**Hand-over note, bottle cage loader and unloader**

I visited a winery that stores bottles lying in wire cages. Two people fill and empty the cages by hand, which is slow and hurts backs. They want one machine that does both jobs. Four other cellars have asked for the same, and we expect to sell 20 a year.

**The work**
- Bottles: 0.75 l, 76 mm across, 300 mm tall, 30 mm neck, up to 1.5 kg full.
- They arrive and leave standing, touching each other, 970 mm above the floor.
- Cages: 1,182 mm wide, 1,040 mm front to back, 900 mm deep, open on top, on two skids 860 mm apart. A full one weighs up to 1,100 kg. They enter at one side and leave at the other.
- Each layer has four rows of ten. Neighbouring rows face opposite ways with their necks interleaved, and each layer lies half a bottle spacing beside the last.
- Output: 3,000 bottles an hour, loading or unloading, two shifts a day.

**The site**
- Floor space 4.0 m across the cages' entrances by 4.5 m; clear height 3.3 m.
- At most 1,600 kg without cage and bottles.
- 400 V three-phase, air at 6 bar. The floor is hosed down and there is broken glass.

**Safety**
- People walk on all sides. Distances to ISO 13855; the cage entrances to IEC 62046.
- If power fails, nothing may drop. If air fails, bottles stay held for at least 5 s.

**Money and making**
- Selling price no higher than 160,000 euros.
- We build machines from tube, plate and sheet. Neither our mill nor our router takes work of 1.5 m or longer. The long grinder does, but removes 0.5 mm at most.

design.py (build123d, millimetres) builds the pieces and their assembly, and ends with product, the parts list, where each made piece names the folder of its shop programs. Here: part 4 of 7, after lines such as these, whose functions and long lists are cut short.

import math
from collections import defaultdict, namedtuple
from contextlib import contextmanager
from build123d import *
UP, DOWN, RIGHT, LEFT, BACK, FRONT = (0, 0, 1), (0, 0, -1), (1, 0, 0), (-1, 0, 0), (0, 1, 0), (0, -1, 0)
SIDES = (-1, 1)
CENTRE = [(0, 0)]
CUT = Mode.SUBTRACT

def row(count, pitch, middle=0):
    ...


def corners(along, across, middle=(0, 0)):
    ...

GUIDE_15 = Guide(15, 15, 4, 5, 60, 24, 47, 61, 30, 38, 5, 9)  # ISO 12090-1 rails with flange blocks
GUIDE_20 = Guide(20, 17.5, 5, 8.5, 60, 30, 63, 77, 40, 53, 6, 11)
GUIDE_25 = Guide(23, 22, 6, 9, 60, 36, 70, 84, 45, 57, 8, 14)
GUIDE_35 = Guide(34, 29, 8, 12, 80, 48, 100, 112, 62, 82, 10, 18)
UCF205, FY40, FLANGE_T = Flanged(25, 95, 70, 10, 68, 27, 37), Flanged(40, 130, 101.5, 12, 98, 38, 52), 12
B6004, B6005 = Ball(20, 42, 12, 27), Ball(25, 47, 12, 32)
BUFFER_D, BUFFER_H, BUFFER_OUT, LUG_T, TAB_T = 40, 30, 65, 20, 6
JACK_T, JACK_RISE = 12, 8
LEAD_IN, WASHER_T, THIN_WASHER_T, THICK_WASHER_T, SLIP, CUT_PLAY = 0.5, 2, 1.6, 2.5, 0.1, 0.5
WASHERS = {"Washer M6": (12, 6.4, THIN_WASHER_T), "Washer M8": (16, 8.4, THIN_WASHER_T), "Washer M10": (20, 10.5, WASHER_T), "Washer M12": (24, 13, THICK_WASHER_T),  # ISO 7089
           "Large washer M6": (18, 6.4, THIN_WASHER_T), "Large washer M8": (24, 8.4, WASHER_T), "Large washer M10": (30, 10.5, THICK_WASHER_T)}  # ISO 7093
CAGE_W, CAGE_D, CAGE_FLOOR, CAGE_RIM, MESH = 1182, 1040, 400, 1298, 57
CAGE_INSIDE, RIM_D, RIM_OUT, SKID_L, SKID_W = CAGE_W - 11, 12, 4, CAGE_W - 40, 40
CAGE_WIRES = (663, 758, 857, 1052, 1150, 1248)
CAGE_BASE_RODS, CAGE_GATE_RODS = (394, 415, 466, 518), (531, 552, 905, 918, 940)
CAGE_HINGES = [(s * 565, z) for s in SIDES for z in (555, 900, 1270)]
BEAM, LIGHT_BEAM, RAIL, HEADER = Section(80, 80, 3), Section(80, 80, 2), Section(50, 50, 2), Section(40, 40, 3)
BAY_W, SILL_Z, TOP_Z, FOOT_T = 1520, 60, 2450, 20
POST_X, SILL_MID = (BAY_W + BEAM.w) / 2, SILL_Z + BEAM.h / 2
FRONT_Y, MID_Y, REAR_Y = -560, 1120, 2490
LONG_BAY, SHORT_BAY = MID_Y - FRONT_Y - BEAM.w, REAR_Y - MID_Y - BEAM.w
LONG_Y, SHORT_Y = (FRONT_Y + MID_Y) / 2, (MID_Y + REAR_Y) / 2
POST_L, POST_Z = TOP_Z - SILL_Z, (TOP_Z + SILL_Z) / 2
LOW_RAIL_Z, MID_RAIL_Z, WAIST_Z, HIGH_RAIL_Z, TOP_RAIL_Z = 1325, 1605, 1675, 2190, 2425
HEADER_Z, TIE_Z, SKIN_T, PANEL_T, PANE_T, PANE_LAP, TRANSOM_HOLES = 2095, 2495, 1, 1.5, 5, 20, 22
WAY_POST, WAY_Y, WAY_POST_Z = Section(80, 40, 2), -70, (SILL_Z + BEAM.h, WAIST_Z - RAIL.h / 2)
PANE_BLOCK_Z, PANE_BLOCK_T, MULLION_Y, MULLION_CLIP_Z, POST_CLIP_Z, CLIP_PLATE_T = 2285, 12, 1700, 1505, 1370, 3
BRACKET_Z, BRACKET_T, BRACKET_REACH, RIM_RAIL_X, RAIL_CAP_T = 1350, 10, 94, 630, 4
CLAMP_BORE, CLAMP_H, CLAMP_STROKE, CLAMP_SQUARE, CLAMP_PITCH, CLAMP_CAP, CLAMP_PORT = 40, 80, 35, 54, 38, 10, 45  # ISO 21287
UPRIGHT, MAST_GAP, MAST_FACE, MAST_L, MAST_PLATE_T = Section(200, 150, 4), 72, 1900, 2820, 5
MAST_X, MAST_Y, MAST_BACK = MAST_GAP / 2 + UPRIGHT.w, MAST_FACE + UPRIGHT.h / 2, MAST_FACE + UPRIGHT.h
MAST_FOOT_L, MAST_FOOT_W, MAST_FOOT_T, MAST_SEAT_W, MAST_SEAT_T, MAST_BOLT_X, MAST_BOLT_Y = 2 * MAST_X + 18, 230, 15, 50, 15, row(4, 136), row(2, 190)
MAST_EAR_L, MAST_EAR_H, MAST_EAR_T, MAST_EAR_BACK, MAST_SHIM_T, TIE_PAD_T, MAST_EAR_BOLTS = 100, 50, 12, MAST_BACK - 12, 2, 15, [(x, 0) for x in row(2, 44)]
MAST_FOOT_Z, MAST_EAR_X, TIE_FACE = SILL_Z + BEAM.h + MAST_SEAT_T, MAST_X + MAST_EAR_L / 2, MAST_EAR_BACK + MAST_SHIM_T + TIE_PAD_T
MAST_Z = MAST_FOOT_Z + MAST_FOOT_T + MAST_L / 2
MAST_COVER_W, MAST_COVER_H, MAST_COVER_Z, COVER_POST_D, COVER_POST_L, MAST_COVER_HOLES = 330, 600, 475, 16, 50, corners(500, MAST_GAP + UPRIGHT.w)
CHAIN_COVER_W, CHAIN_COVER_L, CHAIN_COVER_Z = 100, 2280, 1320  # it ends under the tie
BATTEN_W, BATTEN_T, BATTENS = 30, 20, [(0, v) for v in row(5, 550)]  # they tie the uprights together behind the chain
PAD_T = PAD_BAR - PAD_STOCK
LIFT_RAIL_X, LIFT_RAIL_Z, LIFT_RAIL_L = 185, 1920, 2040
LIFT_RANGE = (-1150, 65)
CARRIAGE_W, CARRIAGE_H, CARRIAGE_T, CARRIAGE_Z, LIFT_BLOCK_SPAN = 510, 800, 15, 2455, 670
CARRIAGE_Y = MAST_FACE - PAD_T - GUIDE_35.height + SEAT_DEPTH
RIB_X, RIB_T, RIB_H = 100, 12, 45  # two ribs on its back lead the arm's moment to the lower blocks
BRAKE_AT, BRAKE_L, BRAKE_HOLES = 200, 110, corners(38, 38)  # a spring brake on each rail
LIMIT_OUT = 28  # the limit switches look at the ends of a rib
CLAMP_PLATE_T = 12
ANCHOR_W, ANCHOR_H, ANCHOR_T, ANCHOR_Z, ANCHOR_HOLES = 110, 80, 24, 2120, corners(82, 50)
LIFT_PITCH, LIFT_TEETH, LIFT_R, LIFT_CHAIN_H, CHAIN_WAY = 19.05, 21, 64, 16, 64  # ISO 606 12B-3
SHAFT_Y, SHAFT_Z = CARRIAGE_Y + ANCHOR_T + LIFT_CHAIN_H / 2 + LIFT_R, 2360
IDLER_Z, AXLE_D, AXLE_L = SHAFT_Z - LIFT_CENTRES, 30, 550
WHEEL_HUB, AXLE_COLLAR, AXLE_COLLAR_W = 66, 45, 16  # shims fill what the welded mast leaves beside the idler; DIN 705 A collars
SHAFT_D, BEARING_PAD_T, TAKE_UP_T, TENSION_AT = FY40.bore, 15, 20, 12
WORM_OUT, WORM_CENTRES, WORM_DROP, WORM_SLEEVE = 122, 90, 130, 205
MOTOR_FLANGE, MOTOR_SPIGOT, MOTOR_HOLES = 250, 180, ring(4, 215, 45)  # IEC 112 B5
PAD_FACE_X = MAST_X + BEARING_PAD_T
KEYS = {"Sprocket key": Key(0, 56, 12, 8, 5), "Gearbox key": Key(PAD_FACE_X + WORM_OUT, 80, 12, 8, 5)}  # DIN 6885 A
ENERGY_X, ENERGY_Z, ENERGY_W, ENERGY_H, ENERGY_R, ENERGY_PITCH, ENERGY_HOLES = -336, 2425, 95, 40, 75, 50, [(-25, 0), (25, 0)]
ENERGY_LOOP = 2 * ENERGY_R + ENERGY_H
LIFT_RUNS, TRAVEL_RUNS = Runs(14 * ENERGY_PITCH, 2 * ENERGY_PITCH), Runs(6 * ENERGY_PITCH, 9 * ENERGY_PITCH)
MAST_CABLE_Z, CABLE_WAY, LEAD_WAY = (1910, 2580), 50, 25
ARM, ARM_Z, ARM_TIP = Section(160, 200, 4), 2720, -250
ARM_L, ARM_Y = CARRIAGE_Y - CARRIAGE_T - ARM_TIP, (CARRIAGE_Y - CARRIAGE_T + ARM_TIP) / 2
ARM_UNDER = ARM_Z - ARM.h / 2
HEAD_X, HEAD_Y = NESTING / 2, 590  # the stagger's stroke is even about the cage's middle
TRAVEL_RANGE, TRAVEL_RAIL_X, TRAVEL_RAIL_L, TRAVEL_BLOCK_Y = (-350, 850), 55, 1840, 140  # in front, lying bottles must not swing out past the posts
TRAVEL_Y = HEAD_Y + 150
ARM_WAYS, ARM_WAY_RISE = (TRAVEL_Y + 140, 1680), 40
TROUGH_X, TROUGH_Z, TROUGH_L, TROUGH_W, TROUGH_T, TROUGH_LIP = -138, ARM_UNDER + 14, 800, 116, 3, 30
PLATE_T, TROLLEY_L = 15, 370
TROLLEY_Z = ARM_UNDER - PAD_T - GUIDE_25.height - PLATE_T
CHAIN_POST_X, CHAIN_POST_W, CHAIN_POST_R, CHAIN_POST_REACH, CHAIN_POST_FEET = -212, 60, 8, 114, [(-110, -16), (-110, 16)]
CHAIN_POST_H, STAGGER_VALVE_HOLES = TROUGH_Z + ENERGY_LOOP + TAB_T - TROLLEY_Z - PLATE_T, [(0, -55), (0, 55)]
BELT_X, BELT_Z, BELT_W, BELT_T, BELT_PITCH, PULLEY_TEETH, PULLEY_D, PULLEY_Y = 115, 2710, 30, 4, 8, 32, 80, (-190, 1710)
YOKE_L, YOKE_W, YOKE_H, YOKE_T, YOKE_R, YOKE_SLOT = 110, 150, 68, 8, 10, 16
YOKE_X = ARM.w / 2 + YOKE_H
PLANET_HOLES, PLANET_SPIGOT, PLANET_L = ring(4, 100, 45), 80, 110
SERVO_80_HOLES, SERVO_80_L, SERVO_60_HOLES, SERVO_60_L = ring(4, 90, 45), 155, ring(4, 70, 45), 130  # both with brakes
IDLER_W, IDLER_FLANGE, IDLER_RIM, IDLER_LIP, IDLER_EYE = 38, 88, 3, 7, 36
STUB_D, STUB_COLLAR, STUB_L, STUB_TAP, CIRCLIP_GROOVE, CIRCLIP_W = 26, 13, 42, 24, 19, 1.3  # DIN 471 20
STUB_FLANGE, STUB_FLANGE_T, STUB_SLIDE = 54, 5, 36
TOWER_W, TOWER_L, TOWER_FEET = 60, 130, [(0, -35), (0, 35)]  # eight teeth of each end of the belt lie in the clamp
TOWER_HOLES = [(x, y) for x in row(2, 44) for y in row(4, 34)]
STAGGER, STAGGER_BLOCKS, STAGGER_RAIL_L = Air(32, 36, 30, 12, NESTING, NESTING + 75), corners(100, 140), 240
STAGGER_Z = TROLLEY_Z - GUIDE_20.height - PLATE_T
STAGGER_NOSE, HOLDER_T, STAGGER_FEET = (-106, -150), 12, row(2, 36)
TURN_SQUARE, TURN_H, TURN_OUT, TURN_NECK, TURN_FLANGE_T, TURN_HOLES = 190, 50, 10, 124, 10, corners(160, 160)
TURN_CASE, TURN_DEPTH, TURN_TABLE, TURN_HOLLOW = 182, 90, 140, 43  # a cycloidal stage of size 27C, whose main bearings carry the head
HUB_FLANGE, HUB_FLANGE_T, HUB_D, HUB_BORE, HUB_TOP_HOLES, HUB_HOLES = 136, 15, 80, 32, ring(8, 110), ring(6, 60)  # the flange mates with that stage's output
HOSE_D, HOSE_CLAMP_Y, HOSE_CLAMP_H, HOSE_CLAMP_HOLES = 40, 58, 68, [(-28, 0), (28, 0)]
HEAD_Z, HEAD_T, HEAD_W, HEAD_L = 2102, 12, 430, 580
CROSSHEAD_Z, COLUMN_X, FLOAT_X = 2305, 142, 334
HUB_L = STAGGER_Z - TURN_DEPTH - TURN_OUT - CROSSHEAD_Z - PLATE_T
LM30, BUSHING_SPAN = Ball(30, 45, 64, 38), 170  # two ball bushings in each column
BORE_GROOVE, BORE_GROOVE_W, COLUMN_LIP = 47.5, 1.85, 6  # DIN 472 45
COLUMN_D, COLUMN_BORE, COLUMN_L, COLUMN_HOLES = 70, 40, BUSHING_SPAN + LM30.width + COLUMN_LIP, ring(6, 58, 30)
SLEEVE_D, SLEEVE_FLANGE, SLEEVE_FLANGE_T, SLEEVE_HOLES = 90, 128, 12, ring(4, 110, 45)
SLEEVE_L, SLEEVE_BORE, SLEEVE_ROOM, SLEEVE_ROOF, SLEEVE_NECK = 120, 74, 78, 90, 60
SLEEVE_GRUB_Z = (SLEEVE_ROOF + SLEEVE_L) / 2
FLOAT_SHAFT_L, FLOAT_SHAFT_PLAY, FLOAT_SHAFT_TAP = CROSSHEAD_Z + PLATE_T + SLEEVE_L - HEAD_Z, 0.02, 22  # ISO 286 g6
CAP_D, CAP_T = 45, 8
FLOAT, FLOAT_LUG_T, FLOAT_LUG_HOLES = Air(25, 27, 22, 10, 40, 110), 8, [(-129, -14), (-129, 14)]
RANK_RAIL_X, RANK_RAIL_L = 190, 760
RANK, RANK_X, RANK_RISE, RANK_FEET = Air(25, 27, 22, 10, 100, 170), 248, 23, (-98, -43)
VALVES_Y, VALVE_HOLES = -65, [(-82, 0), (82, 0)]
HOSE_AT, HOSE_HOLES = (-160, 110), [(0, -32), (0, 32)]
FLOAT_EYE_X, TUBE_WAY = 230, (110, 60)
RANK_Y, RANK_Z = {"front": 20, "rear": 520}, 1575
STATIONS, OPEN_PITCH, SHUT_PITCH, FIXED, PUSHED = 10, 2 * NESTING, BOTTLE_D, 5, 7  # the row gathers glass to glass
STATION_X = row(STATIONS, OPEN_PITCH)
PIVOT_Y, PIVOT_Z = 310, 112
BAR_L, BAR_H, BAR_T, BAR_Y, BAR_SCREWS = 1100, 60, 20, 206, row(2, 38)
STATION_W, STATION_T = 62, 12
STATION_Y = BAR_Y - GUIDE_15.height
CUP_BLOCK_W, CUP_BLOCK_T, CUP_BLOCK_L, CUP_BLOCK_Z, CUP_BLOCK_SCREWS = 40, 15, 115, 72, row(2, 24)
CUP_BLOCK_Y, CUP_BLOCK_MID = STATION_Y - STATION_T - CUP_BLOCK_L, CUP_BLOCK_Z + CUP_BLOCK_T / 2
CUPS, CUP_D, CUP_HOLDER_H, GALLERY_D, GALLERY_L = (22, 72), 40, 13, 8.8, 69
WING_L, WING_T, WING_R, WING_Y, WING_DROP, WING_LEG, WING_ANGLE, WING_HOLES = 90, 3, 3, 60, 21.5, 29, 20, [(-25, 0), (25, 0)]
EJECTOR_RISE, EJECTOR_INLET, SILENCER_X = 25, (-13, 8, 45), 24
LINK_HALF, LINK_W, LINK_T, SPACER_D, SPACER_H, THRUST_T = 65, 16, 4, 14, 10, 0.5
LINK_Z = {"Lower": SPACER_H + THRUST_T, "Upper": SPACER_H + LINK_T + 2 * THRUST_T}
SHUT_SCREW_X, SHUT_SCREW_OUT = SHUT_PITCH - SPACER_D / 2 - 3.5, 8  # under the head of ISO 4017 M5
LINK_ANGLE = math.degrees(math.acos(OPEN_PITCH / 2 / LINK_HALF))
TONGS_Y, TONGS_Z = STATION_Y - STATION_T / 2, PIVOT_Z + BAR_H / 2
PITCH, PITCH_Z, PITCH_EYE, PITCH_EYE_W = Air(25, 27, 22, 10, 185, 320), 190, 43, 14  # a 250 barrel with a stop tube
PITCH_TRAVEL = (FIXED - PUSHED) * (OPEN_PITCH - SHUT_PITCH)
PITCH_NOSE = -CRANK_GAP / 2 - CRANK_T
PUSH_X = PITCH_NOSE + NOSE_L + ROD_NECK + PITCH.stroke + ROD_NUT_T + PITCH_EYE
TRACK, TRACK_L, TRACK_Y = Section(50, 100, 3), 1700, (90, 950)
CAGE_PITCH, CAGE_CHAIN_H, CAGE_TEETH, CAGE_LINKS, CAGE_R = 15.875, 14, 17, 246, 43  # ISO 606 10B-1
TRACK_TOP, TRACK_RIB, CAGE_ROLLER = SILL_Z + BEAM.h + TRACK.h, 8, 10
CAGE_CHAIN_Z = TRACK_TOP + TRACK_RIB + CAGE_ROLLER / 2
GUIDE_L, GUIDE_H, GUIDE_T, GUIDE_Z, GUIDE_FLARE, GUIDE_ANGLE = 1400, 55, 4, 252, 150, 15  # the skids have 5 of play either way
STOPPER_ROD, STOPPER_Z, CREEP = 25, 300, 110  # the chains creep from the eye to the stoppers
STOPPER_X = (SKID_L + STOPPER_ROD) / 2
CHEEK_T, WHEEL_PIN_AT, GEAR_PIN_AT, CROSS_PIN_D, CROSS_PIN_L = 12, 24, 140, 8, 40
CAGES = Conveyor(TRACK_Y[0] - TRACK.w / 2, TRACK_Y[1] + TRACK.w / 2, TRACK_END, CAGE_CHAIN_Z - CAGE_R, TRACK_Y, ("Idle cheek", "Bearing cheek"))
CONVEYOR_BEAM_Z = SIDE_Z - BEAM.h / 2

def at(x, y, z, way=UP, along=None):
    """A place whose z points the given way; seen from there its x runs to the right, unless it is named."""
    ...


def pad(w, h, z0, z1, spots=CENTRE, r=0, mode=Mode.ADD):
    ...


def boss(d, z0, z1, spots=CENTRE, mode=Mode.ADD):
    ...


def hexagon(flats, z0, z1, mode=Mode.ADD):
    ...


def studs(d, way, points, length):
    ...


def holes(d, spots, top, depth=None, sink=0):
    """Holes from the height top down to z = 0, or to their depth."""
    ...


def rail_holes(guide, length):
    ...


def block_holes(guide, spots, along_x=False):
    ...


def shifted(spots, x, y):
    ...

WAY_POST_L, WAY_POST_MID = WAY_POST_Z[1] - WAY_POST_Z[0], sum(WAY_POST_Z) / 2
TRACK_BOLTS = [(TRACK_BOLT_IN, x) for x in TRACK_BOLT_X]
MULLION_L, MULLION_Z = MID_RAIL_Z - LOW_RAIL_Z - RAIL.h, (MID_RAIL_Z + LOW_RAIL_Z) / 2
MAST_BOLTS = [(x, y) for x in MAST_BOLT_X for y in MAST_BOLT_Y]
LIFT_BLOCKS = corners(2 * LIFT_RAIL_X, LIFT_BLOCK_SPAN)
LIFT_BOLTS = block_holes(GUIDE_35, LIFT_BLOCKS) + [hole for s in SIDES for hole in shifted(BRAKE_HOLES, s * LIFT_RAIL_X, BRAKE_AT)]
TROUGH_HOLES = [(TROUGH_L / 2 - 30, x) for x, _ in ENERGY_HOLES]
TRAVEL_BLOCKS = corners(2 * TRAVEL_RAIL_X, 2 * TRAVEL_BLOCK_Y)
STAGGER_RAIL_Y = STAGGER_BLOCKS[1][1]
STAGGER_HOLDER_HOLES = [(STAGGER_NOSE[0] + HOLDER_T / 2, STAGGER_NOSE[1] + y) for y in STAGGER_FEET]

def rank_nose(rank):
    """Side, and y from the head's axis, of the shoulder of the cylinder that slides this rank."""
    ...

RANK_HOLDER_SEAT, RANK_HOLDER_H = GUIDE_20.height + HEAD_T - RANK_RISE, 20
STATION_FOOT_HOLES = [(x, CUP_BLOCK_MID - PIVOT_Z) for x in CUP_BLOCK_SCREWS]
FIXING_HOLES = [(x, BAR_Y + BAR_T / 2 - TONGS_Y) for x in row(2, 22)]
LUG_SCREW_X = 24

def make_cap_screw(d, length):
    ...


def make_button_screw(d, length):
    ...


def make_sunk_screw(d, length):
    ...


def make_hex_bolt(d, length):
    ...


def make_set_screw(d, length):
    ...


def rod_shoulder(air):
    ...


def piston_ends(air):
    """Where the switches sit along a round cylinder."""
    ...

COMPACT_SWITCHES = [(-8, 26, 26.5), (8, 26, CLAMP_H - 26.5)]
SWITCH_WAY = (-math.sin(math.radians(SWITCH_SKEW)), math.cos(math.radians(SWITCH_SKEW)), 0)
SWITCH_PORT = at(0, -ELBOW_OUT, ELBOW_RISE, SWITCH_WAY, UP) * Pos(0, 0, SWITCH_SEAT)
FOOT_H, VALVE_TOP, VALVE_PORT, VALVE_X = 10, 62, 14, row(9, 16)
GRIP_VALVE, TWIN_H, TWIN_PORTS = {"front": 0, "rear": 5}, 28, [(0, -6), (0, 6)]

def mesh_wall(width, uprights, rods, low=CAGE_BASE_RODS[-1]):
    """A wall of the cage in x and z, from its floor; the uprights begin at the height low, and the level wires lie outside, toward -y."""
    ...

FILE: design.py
def make_cage_back():
    with BuildPart() as wall:
        mesh_wall(CAGE_W, row(19, MESH) + row(2, CAGE_W - 76), CAGE_BASE_RODS + CAGE_GATE_RODS[:2])
        for y, lean in ((-5, 59), (7, -59)):
            with Locations(Pos(0, y, 490) * Rot(0, lean, 0)):
                Cylinder(2.5, 1260)
        with Locations(*[(x, 2, z - CAGE_FLOOR) for x, z in CAGE_HINGES]):
            Box(42, 3, 48)
        studs(22, BACK, [(x, 2, z - CAGE_FLOOR) for x, z in CAGE_HINGES], 5)
    return wall.part


def make_cage_side():
    with BuildPart() as wall:
        mesh_wall(CAGE_D - 4, row(17, MESH), CAGE_BASE_RODS, CAGE_BASE_RODS[0])
        studs(12, UP, [(x, -6, -11) for x in row(2, CAGE_D - 20)], CAGE_RIM - CAGE_FLOOR + 11)
        studs(19, UP, [(x, -6, z - CAGE_FLOOR - 3) for x in row(2, CAGE_D - 20) for z in CAGE_WIRES], 6)  # the wires' ends loop round the posts
    return wall.part


def make_cage_floor():
    runner = CAGE_FLOOR - 9 - CAGE_CHAIN_Z - CAGE_CHAIN_H / 2
    with BuildPart() as floor:
        studs(6, RIGHT, [(1.5 - CAGE_W / 2, y, -3) for y in row(18, MESH)], CAGE_W - 3)
        studs(6, BACK, [(x, 1.5 - CAGE_D / 2, -7) for x in row(20, MESH)], CAGE_D - 3)
        skids = [(0, y - CAGE_D / 2) for y in TRACK_Y]
        pad(SKID_L, SKID_W, -9 - runner, -9, skids)
        pad(480, 50, -5 - runner, -13, [(x, y) for _, y in skids for x in row(2, 540)], mode=CUT)
        pad(SKID_L, SKID_W - 6, -5 - runner, -13, skids, mode=CUT)
    return floor.part


def cage_latch():
    with BuildPart() as latch:
        with BuildLine() as wire:
            FilletPolyline((160, -32), (160, 0), (0, 0), (0, -60), (98, -60), (112, -32), radius=16)
        with BuildSketch(Plane((160, -32, 0), z_dir=BACK)):
            Circle(4.5)
        sweep(path=wire.line)
        studs(20, RIGHT, [(x, 0, 0) for x in (18, 92, 135)], 5)  # its eyes
    return latch.part


def make_cage_clip():
    with BuildPart() as clip:
        pad(46, 42, 0, 2, r=4)
        hexagon(15, 2, 7)
    return clip.part


def make_cage_tag():
    with BuildPart() as tag:
        pad(220, 64, 0, 2, r=4)
        pad(102, 52, 2, 3, [(-54, 0)], r=3)
        boss(6, 3, 4, corners(92, 42, (-54, 0)))
        holes(4, corners(88, 42, (56, 0)) + [(100, 0)], 2)
    return tag.part


# ======== Fitting: where each copy stands, what it moves with, what holds it and how it gets there
PLACES, BODIES, ORDER = defaultdict(list), defaultdict(list, frame=[]), [[]]
JOINS, JOINTS, STOPS, LOOPS, COUPLES, DRIVES, TOOLS, CABLES = [], [], [], [], [], [], [], []
SCREWS = {"Cap screw": ("ISO4762", make_cap_screw), "Button screw": ("ISO7380", make_button_screw), "Sunk screw": ("ISO10642", make_sunk_screw),
          "Hex bolt": ("ISO4017", make_hex_bolt), "Set screw": ("ISO4026", make_set_screw)}
FASTENERS = {}
FLIP, HANDS = Rot(180, 0, 0), {-1: "left", 1: "right"}


def outward(side):
    return RIGHT if side > 0 else LEFT


def spot(place, x=0, y=0, z=0):
    return [round(v, 3) for v in (place * Pos(x, y, z)).position]


def heading(place, way=UP):
    return [round(v, 4) for v in (place * Pos(*way)).position - place.position]


def step(names, way, travel):
    """way is a direction, or a list of straight moves from the place outward."""
    how = {"path": way} if isinstance(way[0], tuple) else {"from": list(way), "travel": travel}
    ORDER[-1].append({"put": names, **(how if ORDER[-1] else {})})


def note(body, piece, place):
    PLACES[piece].append(place)
    BODIES[body].append(f"{piece}-{len(PLACES[piece])}")
    return BODIES[body][-1]


def put(body, piece, place, way=None, travel=40, **joins):
    """One copy comes from the given way, or down its own z; weld=[...] and the like name what it is joined to."""
    name = note(body, piece, place)
    step([name], way or heading(place), travel)
    JOINS.extend([name, other, how] for how, others in joins.items() for other in others)
    return name


def put_all(body, piece, places, way=None, travel=40):
    names = [note(body, piece, place) for place in places]
    step(names, way or heading(places[0]), travel)
    return names


def put_unit(place, way, travel, *parts):
    """The parts of a bought unit, each (body, piece), go in together."""
    names = [note(body, piece, place) for body, piece in parts]
    step(names, way, travel)
    return names


def put_cylinder(kind, place, way, travel, barrel, rod, ends):
    """A round cylinder goes in with its two end switches on; gives barrel and piston."""
    names = [note(barrel, f"{kind} cylinder", place), note(rod, f"{kind} piston", place)]
    step(names + [note(barrel, f"{kind} end switch", place * Pos(0, 0, z)) for z in ends], way, travel)
    return names


def fit_compact(kind, body, place, way, rod):
    """A compact cylinder on the frame, with its end switches and its axis."""
    with bench(body, heading(place), 60):
        cylinder = put_unit(place, UP, 40, ("frame", f"{kind} cylinder"), (body, f"{kind} piston"))
        for seat in COMPACT_SWITCHES:
            put("frame", "Slot switch", place * Pos(*seat), heading(place, BACK), clamp=cylinder[:1])
    joint(body, "slide", "frame", body, place, heading(place, way), (0, CLAMP_STROKE))
    for end in (0, CLAMP_STROKE):
        stop(body, end, *cylinder)
    drive(body, cylinder, *air_forces(CLAMP_BORE, rod), 100)


def screw(body, kind, d, length, place, spots=CENTRE, seat=0, under=False, singly=False, travel=0, way=None):
    """Screws at these spots of a piece, their heads bearing at the height seat; those on moving bodies and drives get medium threadlocker."""
    piece = f"{kind} M{d}x{length}"
    FASTENERS[piece] = {"bought": f"{SCREWS[kind][0]} M{d}x{length}"}
    places = [place * Pos(x, y, seat) * (FLIP if under else Pos()) for x, y in spots]
    batches = [[one] for one in places] if singly else [places]
    return [name for batch in batches for name in put_all(body, piece, batch, way, travel or length + 1)]


def bolt(kind, d, length, place, spots, seat, large=False, way=None):
    """Screws on the frame, each on a washer that lies at the height seat."""
    piece = f"Large washer M{d}" if large else f"Washer M{d}"
    put_all("frame", piece, [place * Pos(x, y, seat) for x, y in spots], way, length)
    screw("frame", kind, d, length, place, spots, seat + WASHERS[piece][2], way=way)


@contextmanager
def bench(name, way, travel=None):
    """What is put within is built aside, and then goes in as one."""
    ORDER.append([])
    yield
    steps = ORDER.pop()
    ORDER[-1].append({"group": name, "steps": steps})
    step(["@" + name], way, travel)


def joint(name, kind, on, moves, place, axis, limits=None, **more):
    JOINTS.append({"name": name, "type": kind, "on": on, "moves": moves, "at": spot(place), "axis": list(axis), **({"range": list(limits)} if limits else {}), **more})


def stop(name, value, *between):
    STOPS.append({"joint": name, "at": value, "between": list(between)})


def drive(name, by, rated, peak, speed, **more):
    DRIVES.append({"joint": name, "by": by, "rated": rated, "peak": peak, "speed": speed, **more})


def air_forces(bore, rod):
    return round(0.6 * math.pi / 4 * (bore ** 2 - rod ** 2)), round(0.6 * math.pi / 4 * bore ** 2)


def fit_rail(body, piece, guide, length, place, screw_length, room=100):
    put(body, piece, place)
    screw(body, "Cap screw", guide.screw, screw_length, place, [(x, 0) for x in rail_holes(guide, length)], guide.rail_h - guide.sunk, travel=room)


def fit_jack(body, lug, gap, length, way=None):
    """A screw with its lock nut; its tip stands out of the lug by the gap."""
    put(body, "Lock nut M8", lug * Pos(0, 0, JACK_T), way, 10)
    screw(body, "Hex bolt", 8, length, lug, seat=length - gap, way=way)


NUT_TUBES = {"Front post": (BEAM, POST_L), "Rear post": (BEAM, POST_L), "Side beam": (BEAM, SHORT_BAY), "Conveyor beam": (BEAM, SHORT_BAY), "Transom": (LIGHT_BEAM, SHORT_BAY),
             "Rear beam": (LIGHT_BEAM, BAY_W), "Short rail": (RAIL, SHORT_BAY), "Long rail": (RAIL, LONG_BAY), "Header": (HEADER, BAY_W),
             "Mid post": (BEAM, POST_L), "Way post": (WAY_POST, WAY_POST_L), "Mullion": (RAIL, MULLION_L), "Long sill": (BEAM, LONG_BAY)}


def tube_under(seat):
    """The frame's tube whose wall this place lies on."""
    for piece, (section, length) in NUT_TUBES.items():
        for k, place in enumerate(PLACES[piece], 1):
            if all(abs(v) <= size / 2 for v, size in zip(spot(place.inverse() * seat), (section.w, section.h, length))):
                return f"{piece}-{k}"


def set_nuts(d, place, spots, sheet=None, room=60):
    """Rivet nuts give the thin walls their length of thread."""
    seats = [place * Pos(x, y) for x, y in spots]
    JOINS.extend([nut, sheet or tube_under(seat), "crimp"] for nut, seat in zip(put_all("frame", f"Rivet nut M{d}", seats, travel=room), seats))


def weld_side(s):
    x, flush = s * POST_X, (BEAM.w - RAIL.w) / 2
    mid = put("frame", "Mid post", at(x, MID_Y, POST_Z, UP, outward(s)))
    long = [put("frame", piece, at(x + dx, LONG_Y, z, BACK), FRONT, weld=[mid])
            for piece, dx, z in (("Long sill", 0, SILL_Z + BEAM.h / 2), ("Long rail", flush, WAIST_Z), ("Long rail", flush, TOP_RAIL_Z))]
    put("frame", "Way post", at(x, WAY_Y, WAY_POST_MID), outward(s), 80, weld=long[:2])
    upper = [("Side beam", 0, WAIST_Z)] if s < 0 else [("Short rail", flush, MID_RAIL_Z), ("Transom", 0, HIGH_RAIL_Z)]
    short = [put("frame", piece, at(x + dx, SHORT_Y, z, BACK, outward(-s) if z == LOW_RAIL_Z else LEFT), weld=[mid]) for piece, dx, z in (
        ("Side beam", 0, SILL_Z + BEAM.h / 2), ("Conveyor beam", 0, CONVEYOR_BEAM_Z), ("Short rail", s * flush, LOW_RAIL_Z), *upper, ("Short rail", flush, TOP_RAIL_Z))]
    if s > 0:
        put("frame", "Mullion", at(x + flush, MULLION_Y, MULLION_Z), RIGHT, 60, weld=short[2:4])
    posts = [put("frame", "Front post", at(x, FRONT_Y, POST_Z, UP, outward(s)), FRONT, weld=long), mid,
             put("frame", "Rear post", at(x, REAR_Y, POST_Z), BACK, weld=short)]
    top = put("frame", "Top beam", at(x, (FRONT_Y + REAR_Y) / 2, TOP_Z + BEAM.h / 2, BACK), UP, weld=posts)
    for post, y in zip(posts, (FRONT_Y, MID_Y, REAR_Y)):
        put("frame", "Foot plate", at(x, y, SILL_Z, DOWN), weld=[post])
    return {"front": posts[0], "mid": mid, "rear": posts[2], "sill": short[0], "top": top}


LIFT_LUGS = [at(s * RIB_X, MAST_FACE, CARRIAGE_Z + end + up * (CARRIAGE_H / 2 + BUFFER_H + LUG_T), way, along)
             for end, up, way, along in zip(LIFT_RANGE, SIDES, (UP, DOWN), (LEFT, RIGHT)) for s in SIDES]
LIFT_LIMITS = [lug * Pos(0, LIMIT_OUT, LUG_T + BUFFER_H - 15) * FLIP for lug in LIFT_LUGS[::2]]
STOPPERS = {name: at(STOPPER_X, y + inward[1] * (TRACK.w / 2 + GUIDE_T + BRACKET_T), STOPPER_Z, inward)
            for name, y, inward in zip(("front stopper", "rear stopper"), TRACK_Y, (BACK, FRONT))}
STOPPER_LUGS = [STOPPERS["front stopper"] * Rot(0, 180, 0), STOPPERS["rear stopper"] * Pos(0, 0, -BRACKET_T)]
CREEP_EYE = STOPPER_LUGS[1] * Pos(-CREEP, 0)
CHAIN_COVER, MAST_COVER = at(0, MAST_BACK, CHAIN_COVER_Z, BACK), at(0, MAST_FACE - COVER_POST_L - PANEL_T, MAST_COVER_Z, BACK, UP)


def weld_frame():
    """MIG welded, then painted."""
    low, high = SILL_Z + BEAM.h / 2, TOP_Z + BEAM.h / 2
    left = weld_side(-1)
    members = [*[("Mast sill", MAST_Y + y, low, "sill") for y in MAST_BOLT_Y], ("Mast tie", TIE_FACE + RAIL.w / 2, TIE_Z, "top"),
               ("Cross beam", FRONT_Y, low, "front"), ("Cross beam", MID_Y, low, "mid"), ("Cross beam", REAR_Y, low, "rear"), ("Cross beam", FRONT_Y, high, "top"),
               ("Rear beam", REAR_Y, high, "top"), ("Header", FRONT_Y - 10, HEADER_Z, "front")]
    across = [put("frame", piece, at(0, y, z, RIGHT), weld=[left[to]]) for piece, y, z, to in members]
    with bench("right side", RIGHT, 60):
        right = weld_side(1)
    JOINS.extend([name, right[member[3]], "weld"] for name, member in zip(across, members))
    for s, y, sill in zip(SIDES, MAST_BOLT_Y, across):
        put("frame", "Mast seat", at(0, MAST_Y + y, SILL_Z + BEAM.h), weld=[sill])
        put("frame", "Tie pad", at(s * MAST_EAR_X, TIE_FACE, TIE_Z, FRONT), weld=[across[2]])
    feet = [at(s * POST_X, y, 0) for s in SIDES for y in (FRONT_Y, MID_Y, REAR_Y)]
    put_all("frame", "Lock nut M16", [foot * Pos(0, 0, SILL_Z - FOOT_T) * FLIP for foot in feet])
    put_all("frame", "Levelling foot", feet, DOWN, 70)
    for s, side in zip(SIDES, (left, right)):
        for y, way in ((FRONT_Y - BEAM.w / 2, FRONT), (REAR_Y + BEAM.w / 2, BACK)):
            put("frame", "Tube cap", at(s * POST_X, y, high, way), press=[side["top"]])


def fit_mast():
    """Welded, ground, drilled and painted on its own; a crane lowers it into the frame."""
    base, ears = at(0, MAST_Y, MAST_FOOT_Z), [at(s * MAST_EAR_X, MAST_EAR_BACK, TIE_Z, FRONT) for s in SIDES]
    with bench("mast", [(0, 0, 10), (0, -200, 0), (0, 0, 2500)]):
        foot = put("frame", "Mast foot", base)
        uprights = [put("frame", "Upright", at(s * (MAST_X - UPRIGHT.w / 2), MAST_Y, MAST_Z), weld=[foot]) for s in SIDES]
        put("frame", "Mast plate", at(0, MAST_Y, MAST_Z + MAST_L / 2), weld=uprights)
        for u, v in BATTENS:
            put("frame", "Mast batten", CHAIN_COVER * Pos(u, v, -BATTEN_T), weld=uprights)
        for u, v in MAST_COVER_HOLES:
            put("frame", "Cover post", MAST_COVER * at(u, v, PANEL_T + COVER_POST_L, DOWN), weld=[uprights[v > 0]])
        put("frame", "Mast bracket", ENERGY_END * Pos(0, 0, -TAB_T), LEFT, weld=uprights[:1])
        for k, (s, upright) in enumerate(zip(SIDES, uprights)):
            put("frame", "Mast ear", ears[k], outward(s), weld=[upright])
            put("frame", "Bearing pad", at(s * MAST_X, SHAFT_Y, SHAFT_Z, outward(s)), weld=[upright])
            put("frame", "Take up", at(s * MAST_X, SHAFT_Y, IDLER_Z, outward(s)), weld=[upright])
            for lug in LIFT_LUGS[k::2]:
                put("frame", "Buffer lug", lug, FRONT, weld=[upright])
        for s, upright in zip(SIDES, uprights):
            put("frame", "Lift pad", at(s * LIFT_RAIL_X, MAST_FACE, LIFT_RAIL_Z, FRONT, UP), weld=[upright])
    bolt("Hex bolt", 12, 30, base, MAST_BOLTS, MAST_FOOT_T)
    for ear in ears:
        put_all("frame", "Mast shim", [ear * Pos(u, v, -MAST_SHIM_T) for u, v in MAST_EAR_BOLTS], UP, 60)
        bolt("Hex bolt", 10, 30, ear, MAST_EAR_BOLTS, MAST_EAR_T, large=True)


def fit_tracks():
    """Each is welded on its own, with 309L wire at its stainless cheeks."""
    for hand, y, inward, lug in zip(("front", "rear"), TRACK_Y, (BACK, FRONT), STOPPER_LUGS):
        feet = [at(s * POST_X, y + inward[1] * TRACK.w / 2, SILL_Z + BEAM.h, UP, inward) for s in SIDES]
        for foot in feet:
            set_nuts(8, foot, TRACK_BOLTS)
        with bench(f"{hand} track", [(0, 0, 40), (2000, 0, 0)]):
            track = put("frame", "Cage track", at(0, y, TRACK_TOP - TRACK.h / 2, RIGHT))
            put("frame", "Track rib", at(0, y, TRACK_TOP), weld=[track])
            for foot in feet:
                put("frame", "Track foot", foot, inward, weld=[track])
            weld_cheeks(CAGES, -inward[1], track)
            guide = put("frame", "Skid guide", at(0, y + inward[1] * TRACK.w / 2, GUIDE_Z, inward, UP), weld=[track])
            put("frame", "Stopper lug", lug, inward, weld=[guide])
        for foot in feet:
            bolt("Hex bolt", 8, 25, foot, TRACK_BOLTS, BRACKET_T, large=True)


def fit_flange_bearing(unit, size, body, place, slotted=False):
    if slotted:
        put_all("frame", "Nut strip", [place * at(0, y, -CHEEK_T, DOWN) for y in row(2, unit.holes)], LEFT, 150)
    put_unit(place, heading(place), 60, ("frame", f"Bearing housing {size}"), (body, f"Bearing insert {size}"))
    screw("frame", "Hex bolt", unit.screw, 35 if slotted else 25, place, corners(unit.holes, unit.holes), FLANGE_T, singly=True, travel=60)
    screw(body, "Set screw", 6, 6, place * at(0, unit.bore / 2 + 6, unit.height + 5, BACK))


LIFT_GEARBOX = at(PAD_FACE_X, SHAFT_Y, SHAFT_Z, RIGHT)
LIFT_MOTOR = LIFT_GEARBOX * at(WORM_CENTRES, -WORM_DROP, WORM_OUT, FRONT)
TRAVEL_GEARBOX = at(YOKE_X, PULLEY_Y[1], BELT_Z, RIGHT)
BELT_JACK = at(YOKE_X + JACK_RISE, PULLEY_Y[0] + YOKE_L / 2 - JACK_T, BELT_Z, BACK, UP)
TRAVEL_LUGS = [at(0, HEAD_Y + end + s * (TROLLEY_L / 2 + BUFFER_H + LUG_T), ARM_UNDER, way, along)
               for end, s, way, along in zip(TRAVEL_RANGE, SIDES, (BACK, FRONT), (RIGHT, LEFT))]
ENERGY_CHAIN, TRAVEL_CHAIN = at(ENERGY_X, CARRIAGE_Y, ENERGY_Z, FRONT), at(TROUGH_X, HEAD_Y, TROUGH_Z + ENERGY_LOOP)
ENERGY_END, TRAVEL_END = (place * Pos(0, runs.fixed - runs.moving, -ENERGY_LOOP) for place, runs in ((ENERGY_CHAIN, LIFT_RUNS), (TRAVEL_CHAIN, TRAVEL_RUNS)))
CHAIN_POST = at(CHAIN_POST_X, HEAD_Y, TROLLEY_Z + PLATE_T, RIGHT)
STAGGER_VALVE = at(*spot(CHAIN_POST, y=CHAIN_POST_H / 2), LEFT)
STAGGER_CYLINDER = at(STAGGER_NOSE[0], HEAD_Y + STAGGER_NOSE[1], STAGGER_Z + PLATE_T / 2, RIGHT, UP)

def fit_lift():
    carriage, top, idler = at(0, CARRIAGE_Y, CARRIAGE_Z, FRONT), at(0, SHAFT_Y, SHAFT_Z, RIGHT), at(0, SHAFT_Y, IDLER_Z, RIGHT)
    for s in SIDES:
        fit_rail("frame", "Lift rail", GUIDE_35, LIFT_RAIL_L, at(s * LIFT_RAIL_X, MAST_FACE - PAD_T, LIFT_RAIL_Z, FRONT, UP), 25)
    for x, z in LIFT_BLOCKS:
        put("lift", "Lift block", at(x, MAST_FACE - PAD_T, CARRIAGE_Z + z, FRONT, UP), UP, 560 - z)
        if z < 0:
            put("lift", "Rail brake", at(x, MAST_FACE - PAD_T, CARRIAGE_Z + BRAKE_AT, FRONT, UP), FRONT)
    for place in LIFT_LIMITS:
        put("frame", "Lift limit switch", place, heading(place, DOWN), 55)
    buffers = [put("frame", "Buffer", lug * Pos(0, BUFFER_OUT, LUG_T)) for lug in LIFT_LUGS]

    sprocket = put("lift shaft", "Lift sprocket", top, FRONT, 120)
    with bench("lift shaft", RIGHT, 560):
        put("lift shaft", "Lift shaft", at(0, SHAFT_Y, SHAFT_Z))
        for piece, key in KEYS.items():
            put("lift shaft", piece, at(key.x, SHAFT_Y, SHAFT_Z + SHAFT_D / 2 - key.sunk))
    screw("lift shaft", "Set screw", 8, 16, top * at(-SHAFT_D / 2 - 16, 0, 0, LEFT))
    fit_flange_bearing(FY40, 40, "lift shaft", at(-PAD_FACE_X, SHAFT_Y, SHAFT_Z, LEFT))
    reducer = put_unit(LIFT_GEARBOX, [(210, 0, 0), (0, -300, 0)], None, ("frame", "Lift gearbox"), ("lift shaft", "Lift worm wheel"))
    screw("frame", "Hex bolt", 12, 25, LIFT_GEARBOX, corners(FY40.holes, FY40.holes), FLANGE_T, singly=True)
    screw("lift shaft", "Set screw", 8, 8, LIFT_GEARBOX * at(-FY40.bore / 2 - 8, 0, WORM_SLEEVE - 12, LEFT))
    put("frame", "Lift motor", LIFT_MOTOR, travel=70)
    screw("frame", "Hex bolt", 12, 25, LIFT_MOTOR, MOTOR_HOLES, FLANGE_T, way=[(0, 0, -600), (100, 0, 0), (0, 800, 0)])
    _, return_wheel = put_unit(idler, FRONT, 120, ("frame", "Idler hub"), ("lift idler", "Idler sprocket"))
    put_all("frame", "Idler shim", [at(s * WHEEL_HUB / 2, SHAFT_Y, IDLER_Z, outward(s)) for s in SIDES], FRONT, 120)
    put("frame", "Idler axle", idler, travel=540)
    for s in SIDES:
        collar = at(s * (MAST_X + TAKE_UP_T), SHAFT_Y, IDLER_Z, outward(s))
        put("frame", "Axle collar", collar)
        screw("frame", "Set screw", 8, 8, collar * at(-AXLE_D / 2 - 8, 0, AXLE_COLLAR_W / 2, LEFT))
    tensioners = [(s * (MAST_X + TENSION_AT), 0) for s in SIDES]
    screw("frame", "Set screw", 8, 50, at(0, SHAFT_Y, IDLER_Z), tensioners, AXLE_D / 2 + 50)
    put_all("frame", "Lock nut M8", [at(x, SHAFT_Y, IDLER_Z + 45) for x, _ in tensioners])
    chain = note("frame", "Lift chain", at(0, SHAFT_Y, (SHAFT_Z + IDLER_Z) / 2, RIGHT, UP))
    ORDER[-1].append({"put": [chain], "in_place": "opened"})
    put("frame", "Chain cover", CHAIN_COVER, [(0, 150, 0), (0, 0, 2900)])
    bolt("Button screw", 6, 12, CHAIN_COVER, BATTENS, PANEL_T, large=True)
    put("frame", "Mast cover", MAST_COVER, FRONT, 80)
    bolt("Button screw", 6, 12, MAST_COVER * FLIP, MAST_COVER_HOLES, 0, large=True, way=[(0, -100, 0), (0, 0, 2900)])

    clamp = put("lift", "Chain clamp", at(0, CARRIAGE_Y + ANCHOR_T + LIFT_CHAIN_H, ANCHOR_Z, BACK), [(0, 0, -150), (-90, 0, 0), (0, -200, 0)])
    with bench("arm", [(0, -160, 0), (0, 0, 1000)]):
        back = put("lift", "Carriage plate", carriage)
        put("lift", "Chain anchor", at(0, CARRIAGE_Y, ANCHOR_Z, BACK), weld=[back])
        put("lift", "Chain bracket", ENERGY_CHAIN, LEFT, weld=[back])
        for s in SIDES:
            put("lift", "Carriage rib", at(s * RIB_X, CARRIAGE_Y, CARRIAGE_Z, BACK), weld=[back])
        arm = put("lift", "Arm", at(0, ARM_Y, ARM_Z, BACK), FRONT, weld=[back])
        put("lift", "Arm cap", at(0, ARM_TIP, ARM_Z, FRONT), weld=[arm])
        put("lift", "Chain trough", TRAVEL_END * at(0, -TROUGH_HOLES[0][0], -TROUGH_T, UP, BACK), LEFT, weld=[arm])
        for lug in TRAVEL_LUGS:
            put("lift", "Buffer lug", lug, DOWN, weld=[arm])
        for s in SIDES:
            put("lift", "Arm rib", at(s * 64 - BRACKET_T / 2, CARRIAGE_Y - CARRIAGE_T, ARM_UNDER, RIGHT), DOWN, weld=[arm, back])
            put("lift", "Travel pad", at(s * TRAVEL_RAIL_X, TRAVEL_Y, ARM_UNDER, DOWN, BACK), weld=[arm])
        for piece, y in zip(("Idler yoke", "Drive yoke"), PULLEY_Y):
            put("lift", piece, at(YOKE_X, y, BELT_Z, LEFT), RIGHT, weld=[arm])
        put("lift", "Jack lug", BELT_JACK, RIGHT, weld=["Idler yoke-1"])
    screw("lift", "Hex bolt", 10, 30, carriage, LIFT_BOLTS, CARRIAGE_T)
    screw("lift", "Cap screw", 8, 65, carriage, shifted(ANCHOR_HOLES, 0, ANCHOR_Z - CARRIAGE_Z), CARRIAGE_T)
    for y in ARM_WAYS:
        put("lift", "Large grommet", at(-ARM.w / 2, y, ARM_Z + ARM_WAY_RISE, LEFT), press=[arm])
    for z in MAST_CABLE_Z:
        put("frame", "Large grommet", at(UPRIGHT.w / 2 - MAST_X, MAST_BACK, z, BACK), press=["Upright-1"])
    put("lift", "Energy chain", ENERGY_CHAIN, LEFT, 100)
    screw("lift", "Button screw", 6, 12, ENERGY_CHAIN, ENERGY_HOLES, TAB_T)
    put("frame", "Energy loop", ENERGY_END, DOWN, 160)
    screw("frame", "Button screw", 6, 12, ENERGY_END, ENERGY_HOLES, -TAB_T, under=True)

    joint("lift", "slide", "frame", "lift", carriage, UP, LIFT_RANGE)
    joint("lift shaft", "hinge", "frame", "lift shaft", top, RIGHT)
    joint("lift idler", "hinge", "frame", "lift idler", idler, RIGHT)
    for end, buffer in zip(LIFT_RANGE, buffers[::2]):
        stop("lift", end, back, buffer)
    COUPLES.append({"follows": "lift shaft", "drive": "lift", "ratio": -360 / (LIFT_TEETH * LIFT_PITCH), "between": [sprocket, clamp], "belt": chain})
    COUPLES.append({"follows": "lift idler", "drive": "lift shaft", "between": [return_wheel, sprocket], "belt": chain})
    drive("lift", reducer, 3600, 5400, 400, brake=True)  # 26.5 N m x 10 x 0.87 on a radius of 64


def fit_travel():
    trolley, slide = at(0, HEAD_Y, TROLLEY_Z), at(HEAD_X, HEAD_Y, STAGGER_Z)
    for s in SIDES:
        fit_rail("lift", "Travel rail", GUIDE_25, TRAVEL_RAIL_L, at(s * TRAVEL_RAIL_X, TRAVEL_Y, ARM_UNDER - PAD_T, DOWN, BACK), 20, 250)
    for x, y in reversed(TRAVEL_BLOCKS):
        put("trolley", "Travel block", at(x, HEAD_Y + y, ARM_UNDER - PAD_T, DOWN, BACK), FRONT, 830 + y)
    buffers = [put("lift", "Buffer", lug * Pos(0, BUFFER_OUT, LUG_T)) for lug in TRAVEL_LUGS]

    wheel, stub = at(BELT_X, PULLEY_Y[1], BELT_Z, RIGHT), at(YOKE_X - YOKE_T, PULLEY_Y[0], BELT_Z, LEFT)
    with bench("travel reducer", RIGHT, 60):
        reducer = put_unit(TRAVEL_GEARBOX, RIGHT, 40, ("lift", "Travel gearbox"), ("travel pulley", "Travel output"))
        pulley = put("travel pulley", "Travel pulley", wheel, LEFT)
        screw("travel pulley", "Set screw", 8, 20, wheel * at(-30, 0, 0, LEFT))
    screw("lift", "Cap screw", 6, 16, TRAVEL_GEARBOX, PLANET_HOLES, 10, singly=True)
    put("lift", "Travel motor", TRAVEL_GEARBOX * Pos(0, 0, PLANET_L))
    screw("lift", "Cap screw", 6, 20, TRAVEL_GEARBOX, SERVO_80_HOLES, PLANET_L + 8, travel=210)
    with bench("travel idler", FRONT, 110):
        idler = put("travel idler", "Idler pulley", at(BELT_X - IDLER_W / 2, PULLEY_Y[0], BELT_Z, RIGHT))
        races = [put_unit(stub * Pos(0, 0, STUB_COLLAR + k * B6004.width), RIGHT, 40, ("lift", "Idler inner ring"), ("travel idler", "Idler outer ring")) for k in (1, 0)]
        JOINS.extend([outer, idler, "press"] for _, outer in races)
        axle = put("lift", "Idler stub", stub, RIGHT, 50, press=[inner for inner, _ in races])
        put("lift", "Idler circlip", stub * Pos(0, 0, STUB_COLLAR + 2 * B6004.width), travel=10, snap=[axle])
    put("lift", "Stub slide", stub * FLIP * Pos(0, 0, YOKE_T))
    screw("lift", "Hex bolt", 12, 35, stub, seat=-YOKE_T - JACK_T, under=True)
    fit_jack("lift", BELT_JACK, (YOKE_L - STUB_SLIDE) / 2 - JACK_T, 60)
    belt = note("lift", "Travel belt", at(BELT_X, sum(PULLEY_Y) / 2, BELT_Z, RIGHT))
    ORDER[-1].append({"put": [belt], "in_place": "threaded"})

    nose = STAGGER_CYLINDER * Rot(0, 0, -90)
    with bench("trolley", DOWN, 120):
        deck = put("trolley", "Trolley plate", trolley)
        put("trolley", "Belt tower", trolley * Pos(BELT_X, 0, PLATE_T))
        screw("trolley", "Cap screw", 8, 30, trolley, shifted(TOWER_FEET, BELT_X, 0), under=True)
        put("trolley", "Stagger holder", nose, DOWN)
        screw("trolley", "Cap screw", 6, 25, trolley, STAGGER_HOLDER_HOLES, PLATE_T)
        for s in SIDES:
            fit_rail("trolley", "Stagger rail", GUIDE_20, STAGGER_RAIL_L, at(0, HEAD_Y + s * STAGGER_RAIL_Y, TROLLEY_Z, DOWN), 20)
        for x, y in STAGGER_BLOCKS:
            put("stagger", "Stagger block", at(HEAD_X + x, HEAD_Y + y, TROLLEY_Z, DOWN), RIGHT, 200)
    screw("trolley", "Cap screw", 8, 25, trolley, block_holes(GUIDE_25, TRAVEL_BLOCKS), under=True)
    grip = at(BELT_X, HEAD_Y, BELT_Z - PULLEY_D / 2)
    clamp = put("trolley", "Belt clamp", grip, RIGHT, 60)
    screw("trolley", "Cap screw", 6, 25, grip, TOWER_HOLES, CLAMP_PLATE_T)
    cylinder = put_cylinder("Stagger", STAGGER_CYLINDER, LEFT, 100, "trolley", "stagger", piston_ends(STAGGER))
    put("trolley", "Nose nut M30", nose * Pos(0, 0, HOLDER_T), travel=85)
    put("stagger", "Rod nut M10", nose * Pos(0, 0, rod_shoulder(STAGGER)))
    put("stagger", "Stagger plate", slide, RIGHT, 200)
    screw("stagger", "Sunk screw", 6, 25, slide, block_holes(GUIDE_20, STAGGER_BLOCKS, True), under=True)
    put("lift", "Travel energy loop", TRAVEL_END, travel=200)
    screw("lift", "Button screw", 6, 10, TRAVEL_END, ENERGY_HOLES, -TROUGH_T, under=True)
    put("trolley", "Chain post", CHAIN_POST, LEFT, 120)
    screw("trolley", "Hex bolt", 6, 20, trolley, CHAIN_POST_FEET, PLATE_T + TAB_T)
    put("trolley", "Travel energy chain", TRAVEL_CHAIN, [(0, -50, 0), (0, 0, 60)])
    screw("trolley", "Button screw", 6, 12, TRAVEL_CHAIN, ENERGY_HOLES, TAB_T)
    put("trolley", "Stagger valve", STAGGER_VALVE)
    screw("trolley", "Cap screw", 6, 16, STAGGER_VALVE, STAGGER_VALVE_HOLES, FOOT_H)

    joint("travel", "slide", "lift", "trolley", trolley, BACK, TRAVEL_RANGE)
    joint("travel pulley", "hinge", "lift", "travel pulley", wheel, RIGHT)
    joint("travel idler", "hinge", "lift", "travel idler", stub * Pos(0, 0, STUB_COLLAR + B6004.width), RIGHT)
    joint("stagger", "slide", "trolley", "stagger", slide, RIGHT, (-STAGGER.stroke, 0))
    for end, buffer in zip(TRAVEL_RANGE, buffers):
        stop("travel", end, deck, buffer)
    for end in (-STAGGER.stroke, 0):
        stop("stagger", end, *cylinder)
    COUPLES.append({"follows": "travel pulley", "drive": "travel", "ratio": 360 / (PULLEY_TEETH * BELT_PITCH), "between": [pulley, clamp], "belt": belt})
    COUPLES.append({"follows": "travel idler", "drive": "travel pulley", "between": [idler, pulley], "belt": belt})
    drive("travel", reducer, 550, 1650, 1000, brake=True)  # 2.39 N m x 10 x 0.95 on a radius of 40.7
    drive("stagger", cylinder, *air_forces(STAGGER.bore, STAGGER.rod), 100)


TURN_UNIT, CROSSHEAD, HEAD = (at(HEAD_X, HEAD_Y, z) for z in (STAGGER_Z, CROSSHEAD_Z, HEAD_Z))
TURN_MOTOR = TURN_UNIT * at(0, TURN_NECK, -TURN_H / 2, BACK, DOWN)
VALVES = HEAD * Pos(0, VALVES_Y, HEAD_T)
HOSE_CLAMP = CROSSHEAD * Pos(0, HOSE_CLAMP_Y, PLATE_T)


def float_nose(s):
    return at(HEAD_X + s * FLOAT_X, HEAD_Y, CROSSHEAD_Z - FLOAT.body, DOWN, FRONT if s > 0 else BACK)


def fit_column(s):
    sleeve, foot = CROSSHEAD * Pos(s * COLUMN_X, 0, PLATE_T), HEAD * Pos(s * COLUMN_X, 0, HEAD_T)
    put("turn", "Column sleeve", sleeve)
    put_all("turn", "Washer M8", [sleeve * Pos(x, y, SLEEVE_FLANGE_T) for x, y in SLEEVE_HOLES])
    screw("turn", "Cap screw", 8, 25, sleeve, SLEEVE_HOLES, SLEEVE_FLANGE_T + THIN_WASHER_T)  # tightened last, with the head pushed up, so that the shafts stand in line
    put("turn", "Float shaft", HEAD * Pos(s * COLUMN_X, 0, 0), DOWN, 150)
    put("turn", "Column cap", sleeve * Pos(0, 0, SLEEVE_L))
    screw("turn", "Sunk screw", 10, 25, sleeve, seat=SLEEVE_L + CAP_T)
    screw("turn", "Set screw", 8, 16, sleeve * at(0, (FLOAT_SHAFT_PLAY - LM30.bore) / 2 - 16, SLEEVE_GRUB_Z, FRONT))
    with bench(f"{HANDS[s]} column", DOWN, FLOAT_SHAFT_L):
        column = put("head", "Column", foot)
        put("head", "Ball bushing", foot, DOWN, 80)
        put("head", "Ball bushing", foot * Pos(0, 0, BUSHING_SPAN), UP, 80)
        put("head", "Column circlip", foot * Pos(0, 0, COLUMN_L - COLUMN_LIP), travel=10, snap=[column])


def fit_head():
    reducer = put_unit(TURN_UNIT, DOWN, 40, ("stagger", "Turn gearbox"), ("turn", "Turn output"))
    screw("stagger", "Cap screw", 8, 35, TURN_UNIT, TURN_HOLES, -22, True, travel=120)
    put("stagger", "Turn motor", TURN_MOTOR)
    screw("stagger", "Cap screw", 5, 16, TURN_MOTOR, SERVO_60_HOLES, 8, travel=180)
    put("turn", "Turn hub", CROSSHEAD * Pos(0, 0, PLATE_T), DOWN)
    screw("turn", "Cap screw", 8, 30, CROSSHEAD, HUB_TOP_HOLES, PLATE_T + HUB_L - HUB_FLANGE_T, True)
    with bench("crosshead", DOWN, 140):
        put("turn", "Crosshead", CROSSHEAD)
        put("turn", "Photo eye", CROSSHEAD * Pos(FLOAT_EYE_X, 0, 0), DOWN, 55)
        put("turn", "Hose clamp", HOSE_CLAMP)
        screw("turn", "Cap screw", 6, 80, HOSE_CLAMP, HOSE_CLAMP_HOLES, HOSE_CLAMP_H)
        for s in SIDES:
            fit_column(s)
            cylinder = put_unit(float_nose(s), DOWN, 30, ("turn", "Float cylinder"), ("head", "Float piston"))
            put("turn", "Nose nut M22", CROSSHEAD * Pos(s * FLOAT_X, 0, PLATE_T))
            put("head", "Rod nut M10", float_nose(s) * Pos(0, 0, rod_shoulder(FLOAT)))
    screw("turn", "Cap screw", 8, 30, CROSSHEAD, HUB_HOLES, under=True)
    with bench("head plate", DOWN, 80):
        deck = put("head", "Head plate", HEAD)
        for s in SIDES:
            put("head", "Large grommet", HEAD * Pos(s * TUBE_WAY[0], TUBE_WAY[1], HEAD_T), press=[deck])
            lug = HEAD * at(s * FLOAT_X, 0, HEAD_T, UP, outward(s))
            put("head", "Float lug", lug)
            screw("head", "Cap screw", 6, 20, lug, FLOAT_LUG_HOLES, FLOAT_LUG_T)
            fit_rail("head", "Rank rail", GUIDE_20, RANK_RAIL_L, HEAD * at(s * RANK_RAIL_X, 0, 0, DOWN, BACK), 20)
        for side, y in map(rank_nose, RANK_Y):
            holder = HEAD * at(side * RANK_X, y + side * HOLDER_T, RANK_RISE - GUIDE_20.height, FRONT if side > 0 else BACK)
            put("head", "Rank holder", holder, UP)
            screw("head", "Cap screw", 6, 30, holder * at(0, RANK_HOLDER_SEAT + RANK_HOLDER_H, HOLDER_T / 2, BACK, RIGHT), [(x, 0) for x in RANK_FEET])
        put("head", "Valve terminal", VALVES)
        screw("head", "Cap screw", 6, 20, VALVES, VALVE_HOLES, FOOT_H)
        put("head", "Valve silencer", VALVES * at(-71, -25, 48, LEFT), travel=10)
        put_all("head", "Twin fitting", [VALVES * Pos(VALVE_X[k], 0, VALVE_TOP) for k in GRIP_VALVE.values()], travel=10)
        put("head", "Hose socket", HEAD * Pos(*HOSE_AT, HEAD_T))
        screw("head", "Cap screw", 6, 20, HEAD, shifted(HOSE_HOLES, *HOSE_AT), HEAD_T + FOOT_H)
    for s in SIDES:
        screw("head", "Cap screw", 6, 25, HEAD, shifted(COLUMN_HOLES, s * COLUMN_X, 0), under=True)
        end = HEAD * at(s * COLUMN_X, 0, 0, DOWN)
        cap = put("turn", "Column cap", end)
        screw("turn", "Sunk screw", 10, 25, end, seat=CAP_T)
    put_all("head", "Rod nut M10", [HEAD * at(s * FLOAT_X, 0, HEAD_T, DOWN) for s in SIDES])

    joint("turn", "hinge", "stagger", "turn", TURN_UNIT * Pos(0, 0, -TURN_DEPTH / 2), UP, (0, 180), after={f"{rank} pitch": PITCH_TRAVEL for rank in RANK_Y})
    joint("float", "slide", "turn", "head", CROSSHEAD, UP, (0, FLOAT.stroke), holds_by="load")  # the glass pushes it up off its caps
    stop("float", 0, deck, cap)
    stop("float", FLOAT.stroke, *cylinder)
    drive("turn", reducer, 130, 260, 90, brake=True)  # 1.27 N m x 160 x 0.65; the motor sees the head's 13 kg m2 as 5 kg cm2


def shut_shift(k):
    return (FIXED - k) * (OPEN_PITCH - SHUT_PITCH)


def rank_origin(rank):
    return at(HEAD_X, RANK_Y[rank], RANK_Z)


def station_body(rank, k):
    return f"{rank} bar" if k == FIXED else f"{rank} station {k + 1}"


def cup_block_place(rank, k):
    return rank_origin(rank) * Pos(STATION_X[k], CUP_BLOCK_Y, CUP_BLOCK_Z)


def fit_station(rank, k):
    body, block = station_body(rank, k), cup_block_place(rank, k)
    face, elbow = rank_origin(rank) * at(STATION_X[k], STATION_Y, PIVOT_Z, FRONT), block * Pos(0, 0, CUP_BLOCK_T / 2)
    with bench(f"{rank} station {k + 1}", RIGHT, BAR_L / 2 + 40 - STATION_X[k]):
        put(body, "Station plate", face)
        carrier = put(body, "Cup block", block, FRONT)
        screw(body, "Cap screw", 5, 25, face, STATION_FOOT_HOLES, under=True)
        put(body, "Station block", face * Pos(0, 0, -GUIDE_15.height), BACK)
        screw(body, "Sunk screw", 5, 20, face, block_holes(GUIDE_15, CENTRE, True), STATION_T)
        for y in CUPS:
            put_unit(block * Pos(0, y, 0), DOWN, 10, (body, "Cup holder"), (body, "Suction cup"))
        for s in SIDES:
            side = elbow * at(s * CUP_BLOCK_W / 2, WING_Y, 0, outward(s))
            wing = put(body, "Wing", side)
            screw(body, "Button screw", 4, 10, side, WING_HOLES, WING_T)
            put(body, "Edge guard", side * Pos(0, -WING_DROP, WING_T / 2) * Rot(-WING_ANGLE, 0, 0) * Pos(0, -WING_LEG, 0), FRONT, WING_L + 5, clamp=[wing])
        ejector = block * Pos(0, CUPS[1], CUP_BLOCK_T)
        with bench(f"{rank} switch {k + 1}", FRONT, 10):
            put(body, "Switch elbow", elbow)
            put_unit(elbow * SWITCH_PORT, SWITCH_WAY, 10, (body, "Vacuum switch"), (body, "Switch boot"))
        put(body, "Ejector", ejector, travel=10)
        put(body, "Silencer", ejector * at(SILENCER_X, -8, EJECTOR_RISE, FRONT), travel=10)
    if k == FIXED:
        TOOLS.append({"on": carrier, "at": spot(rank_origin(rank), y=120), "payload_kg": 20})
    else:
        joint(f"{rank} pitch" if k == PUSHED else body, "slide", f"{rank} bar", body, face, RIGHT, sorted((0, shut_shift(k))))


def fit_tongs(rank):
    """Gives the two copies that meet when the tongs are shut."""
    feet = [rank_origin(rank) * Pos(x, TONGS_Y, TONGS_Z) for x in STATION_X]
    spacers = {k: put(station_body(rank, k), "Fixing lug" if k == FIXED else "Tong spacer", foot) for k, foot in enumerate(feet) if k != PUSHED}
    with bench(f"{rank} push lug", UP, 40):
        spacers[PUSHED] = put(station_body(rank, PUSHED), "Push lug", feet[PUSHED])
        put(station_body(rank, PUSHED), "Push post", rank_origin(rank) * Pos(PUSH_X, TONGS_Y, TONGS_Z + SPACER_H), weld=[spacers[PUSHED]])
        tip = feet[PUSHED] * at(SHUT_SCREW_X - SHUT_SCREW_OUT, 0, SPACER_H / 2, RIGHT)
        put(station_body(rank, PUSHED), "Lock nut M5", tip)
        shut, = screw(station_body(rank, PUSHED), "Hex bolt", 5, 20, tip, seat=SHUT_SCREW_OUT)
    screw(station_body(rank, FIXED), "Sunk screw", 6, 20, feet[FIXED], FIXING_HOLES, SPACER_H)
    screw(station_body(rank, PUSHED), "Sunk screw", 6, 20, feet[PUSHED], [(LUG_SCREW_X, 0)], SPACER_H)
    for layer, angle in (("Lower", LINK_ANGLE), ("Upper", -LINK_ANGLE)):
        step([note(station_body(rank, k), "Thrust washer", foot * Pos(0, 0, LINK_Z[layer] - THRUST_T)) for k, foot in enumerate(feet)], UP, 20)
        links = []
        for k, foot in enumerate(feet):
            body, place = f"{rank} {layer.lower()} link {k + 1}", foot * Pos(0, 0, LINK_Z[layer]) * Rot(0, 0, angle + 180 * (k == STATIONS - 1))
            links.append(note(body, f"{layer} link" if 0 < k < STATIONS - 1 else f"{layer} end link", place))
            joint(body, "hinge", station_body(rank, k), body, place * Pos(0, 0, LINK_T / 2), UP)
        step(links, UP, 20)
    step([note(station_body(rank, k), "Long shoulder screw", foot) for k, foot in enumerate(feet)], UP, 30)
    pins, nuts, washers = [], [], []
    for k, foot in enumerate(feet):
        for s in SIDES:
            if 0 <= k + s < STATIONS:
                place = foot * Rot(0, 0, LINK_ANGLE) * Pos(s * LINK_HALF, 0, LINK_Z["Lower"] + LINK_T)
                nuts.append(note(f"{rank} lower link {k + 1}", "Lock nut M6", place * Pos(0, 0, -LINK_T) * FLIP))
                washers.append(note(f"{rank} lower link {k + 1}", "Thrust washer", place))
                pins.append(note(f"{rank} lower link {k + 1}", "Short shoulder screw", place))
                LOOPS.append({"between": [f"{rank} lower link {k + 1}", f"{rank} upper link {k + s + 1}"], "at": spot(place, z=LINK_T / 2), "axis": list(UP)})
    step(nuts[::2] + washers[::2], BACK, 40)
    step(nuts[1::2] + washers[1::2], FRONT, 20)
    step(pins, UP, 20)
    return shut, spacers[PUSHED + 1]


def pitch_nose(rank):
    return rank_origin(rank) * at(PITCH_NOSE, TONGS_Y, PITCH_Z, RIGHT, UP)
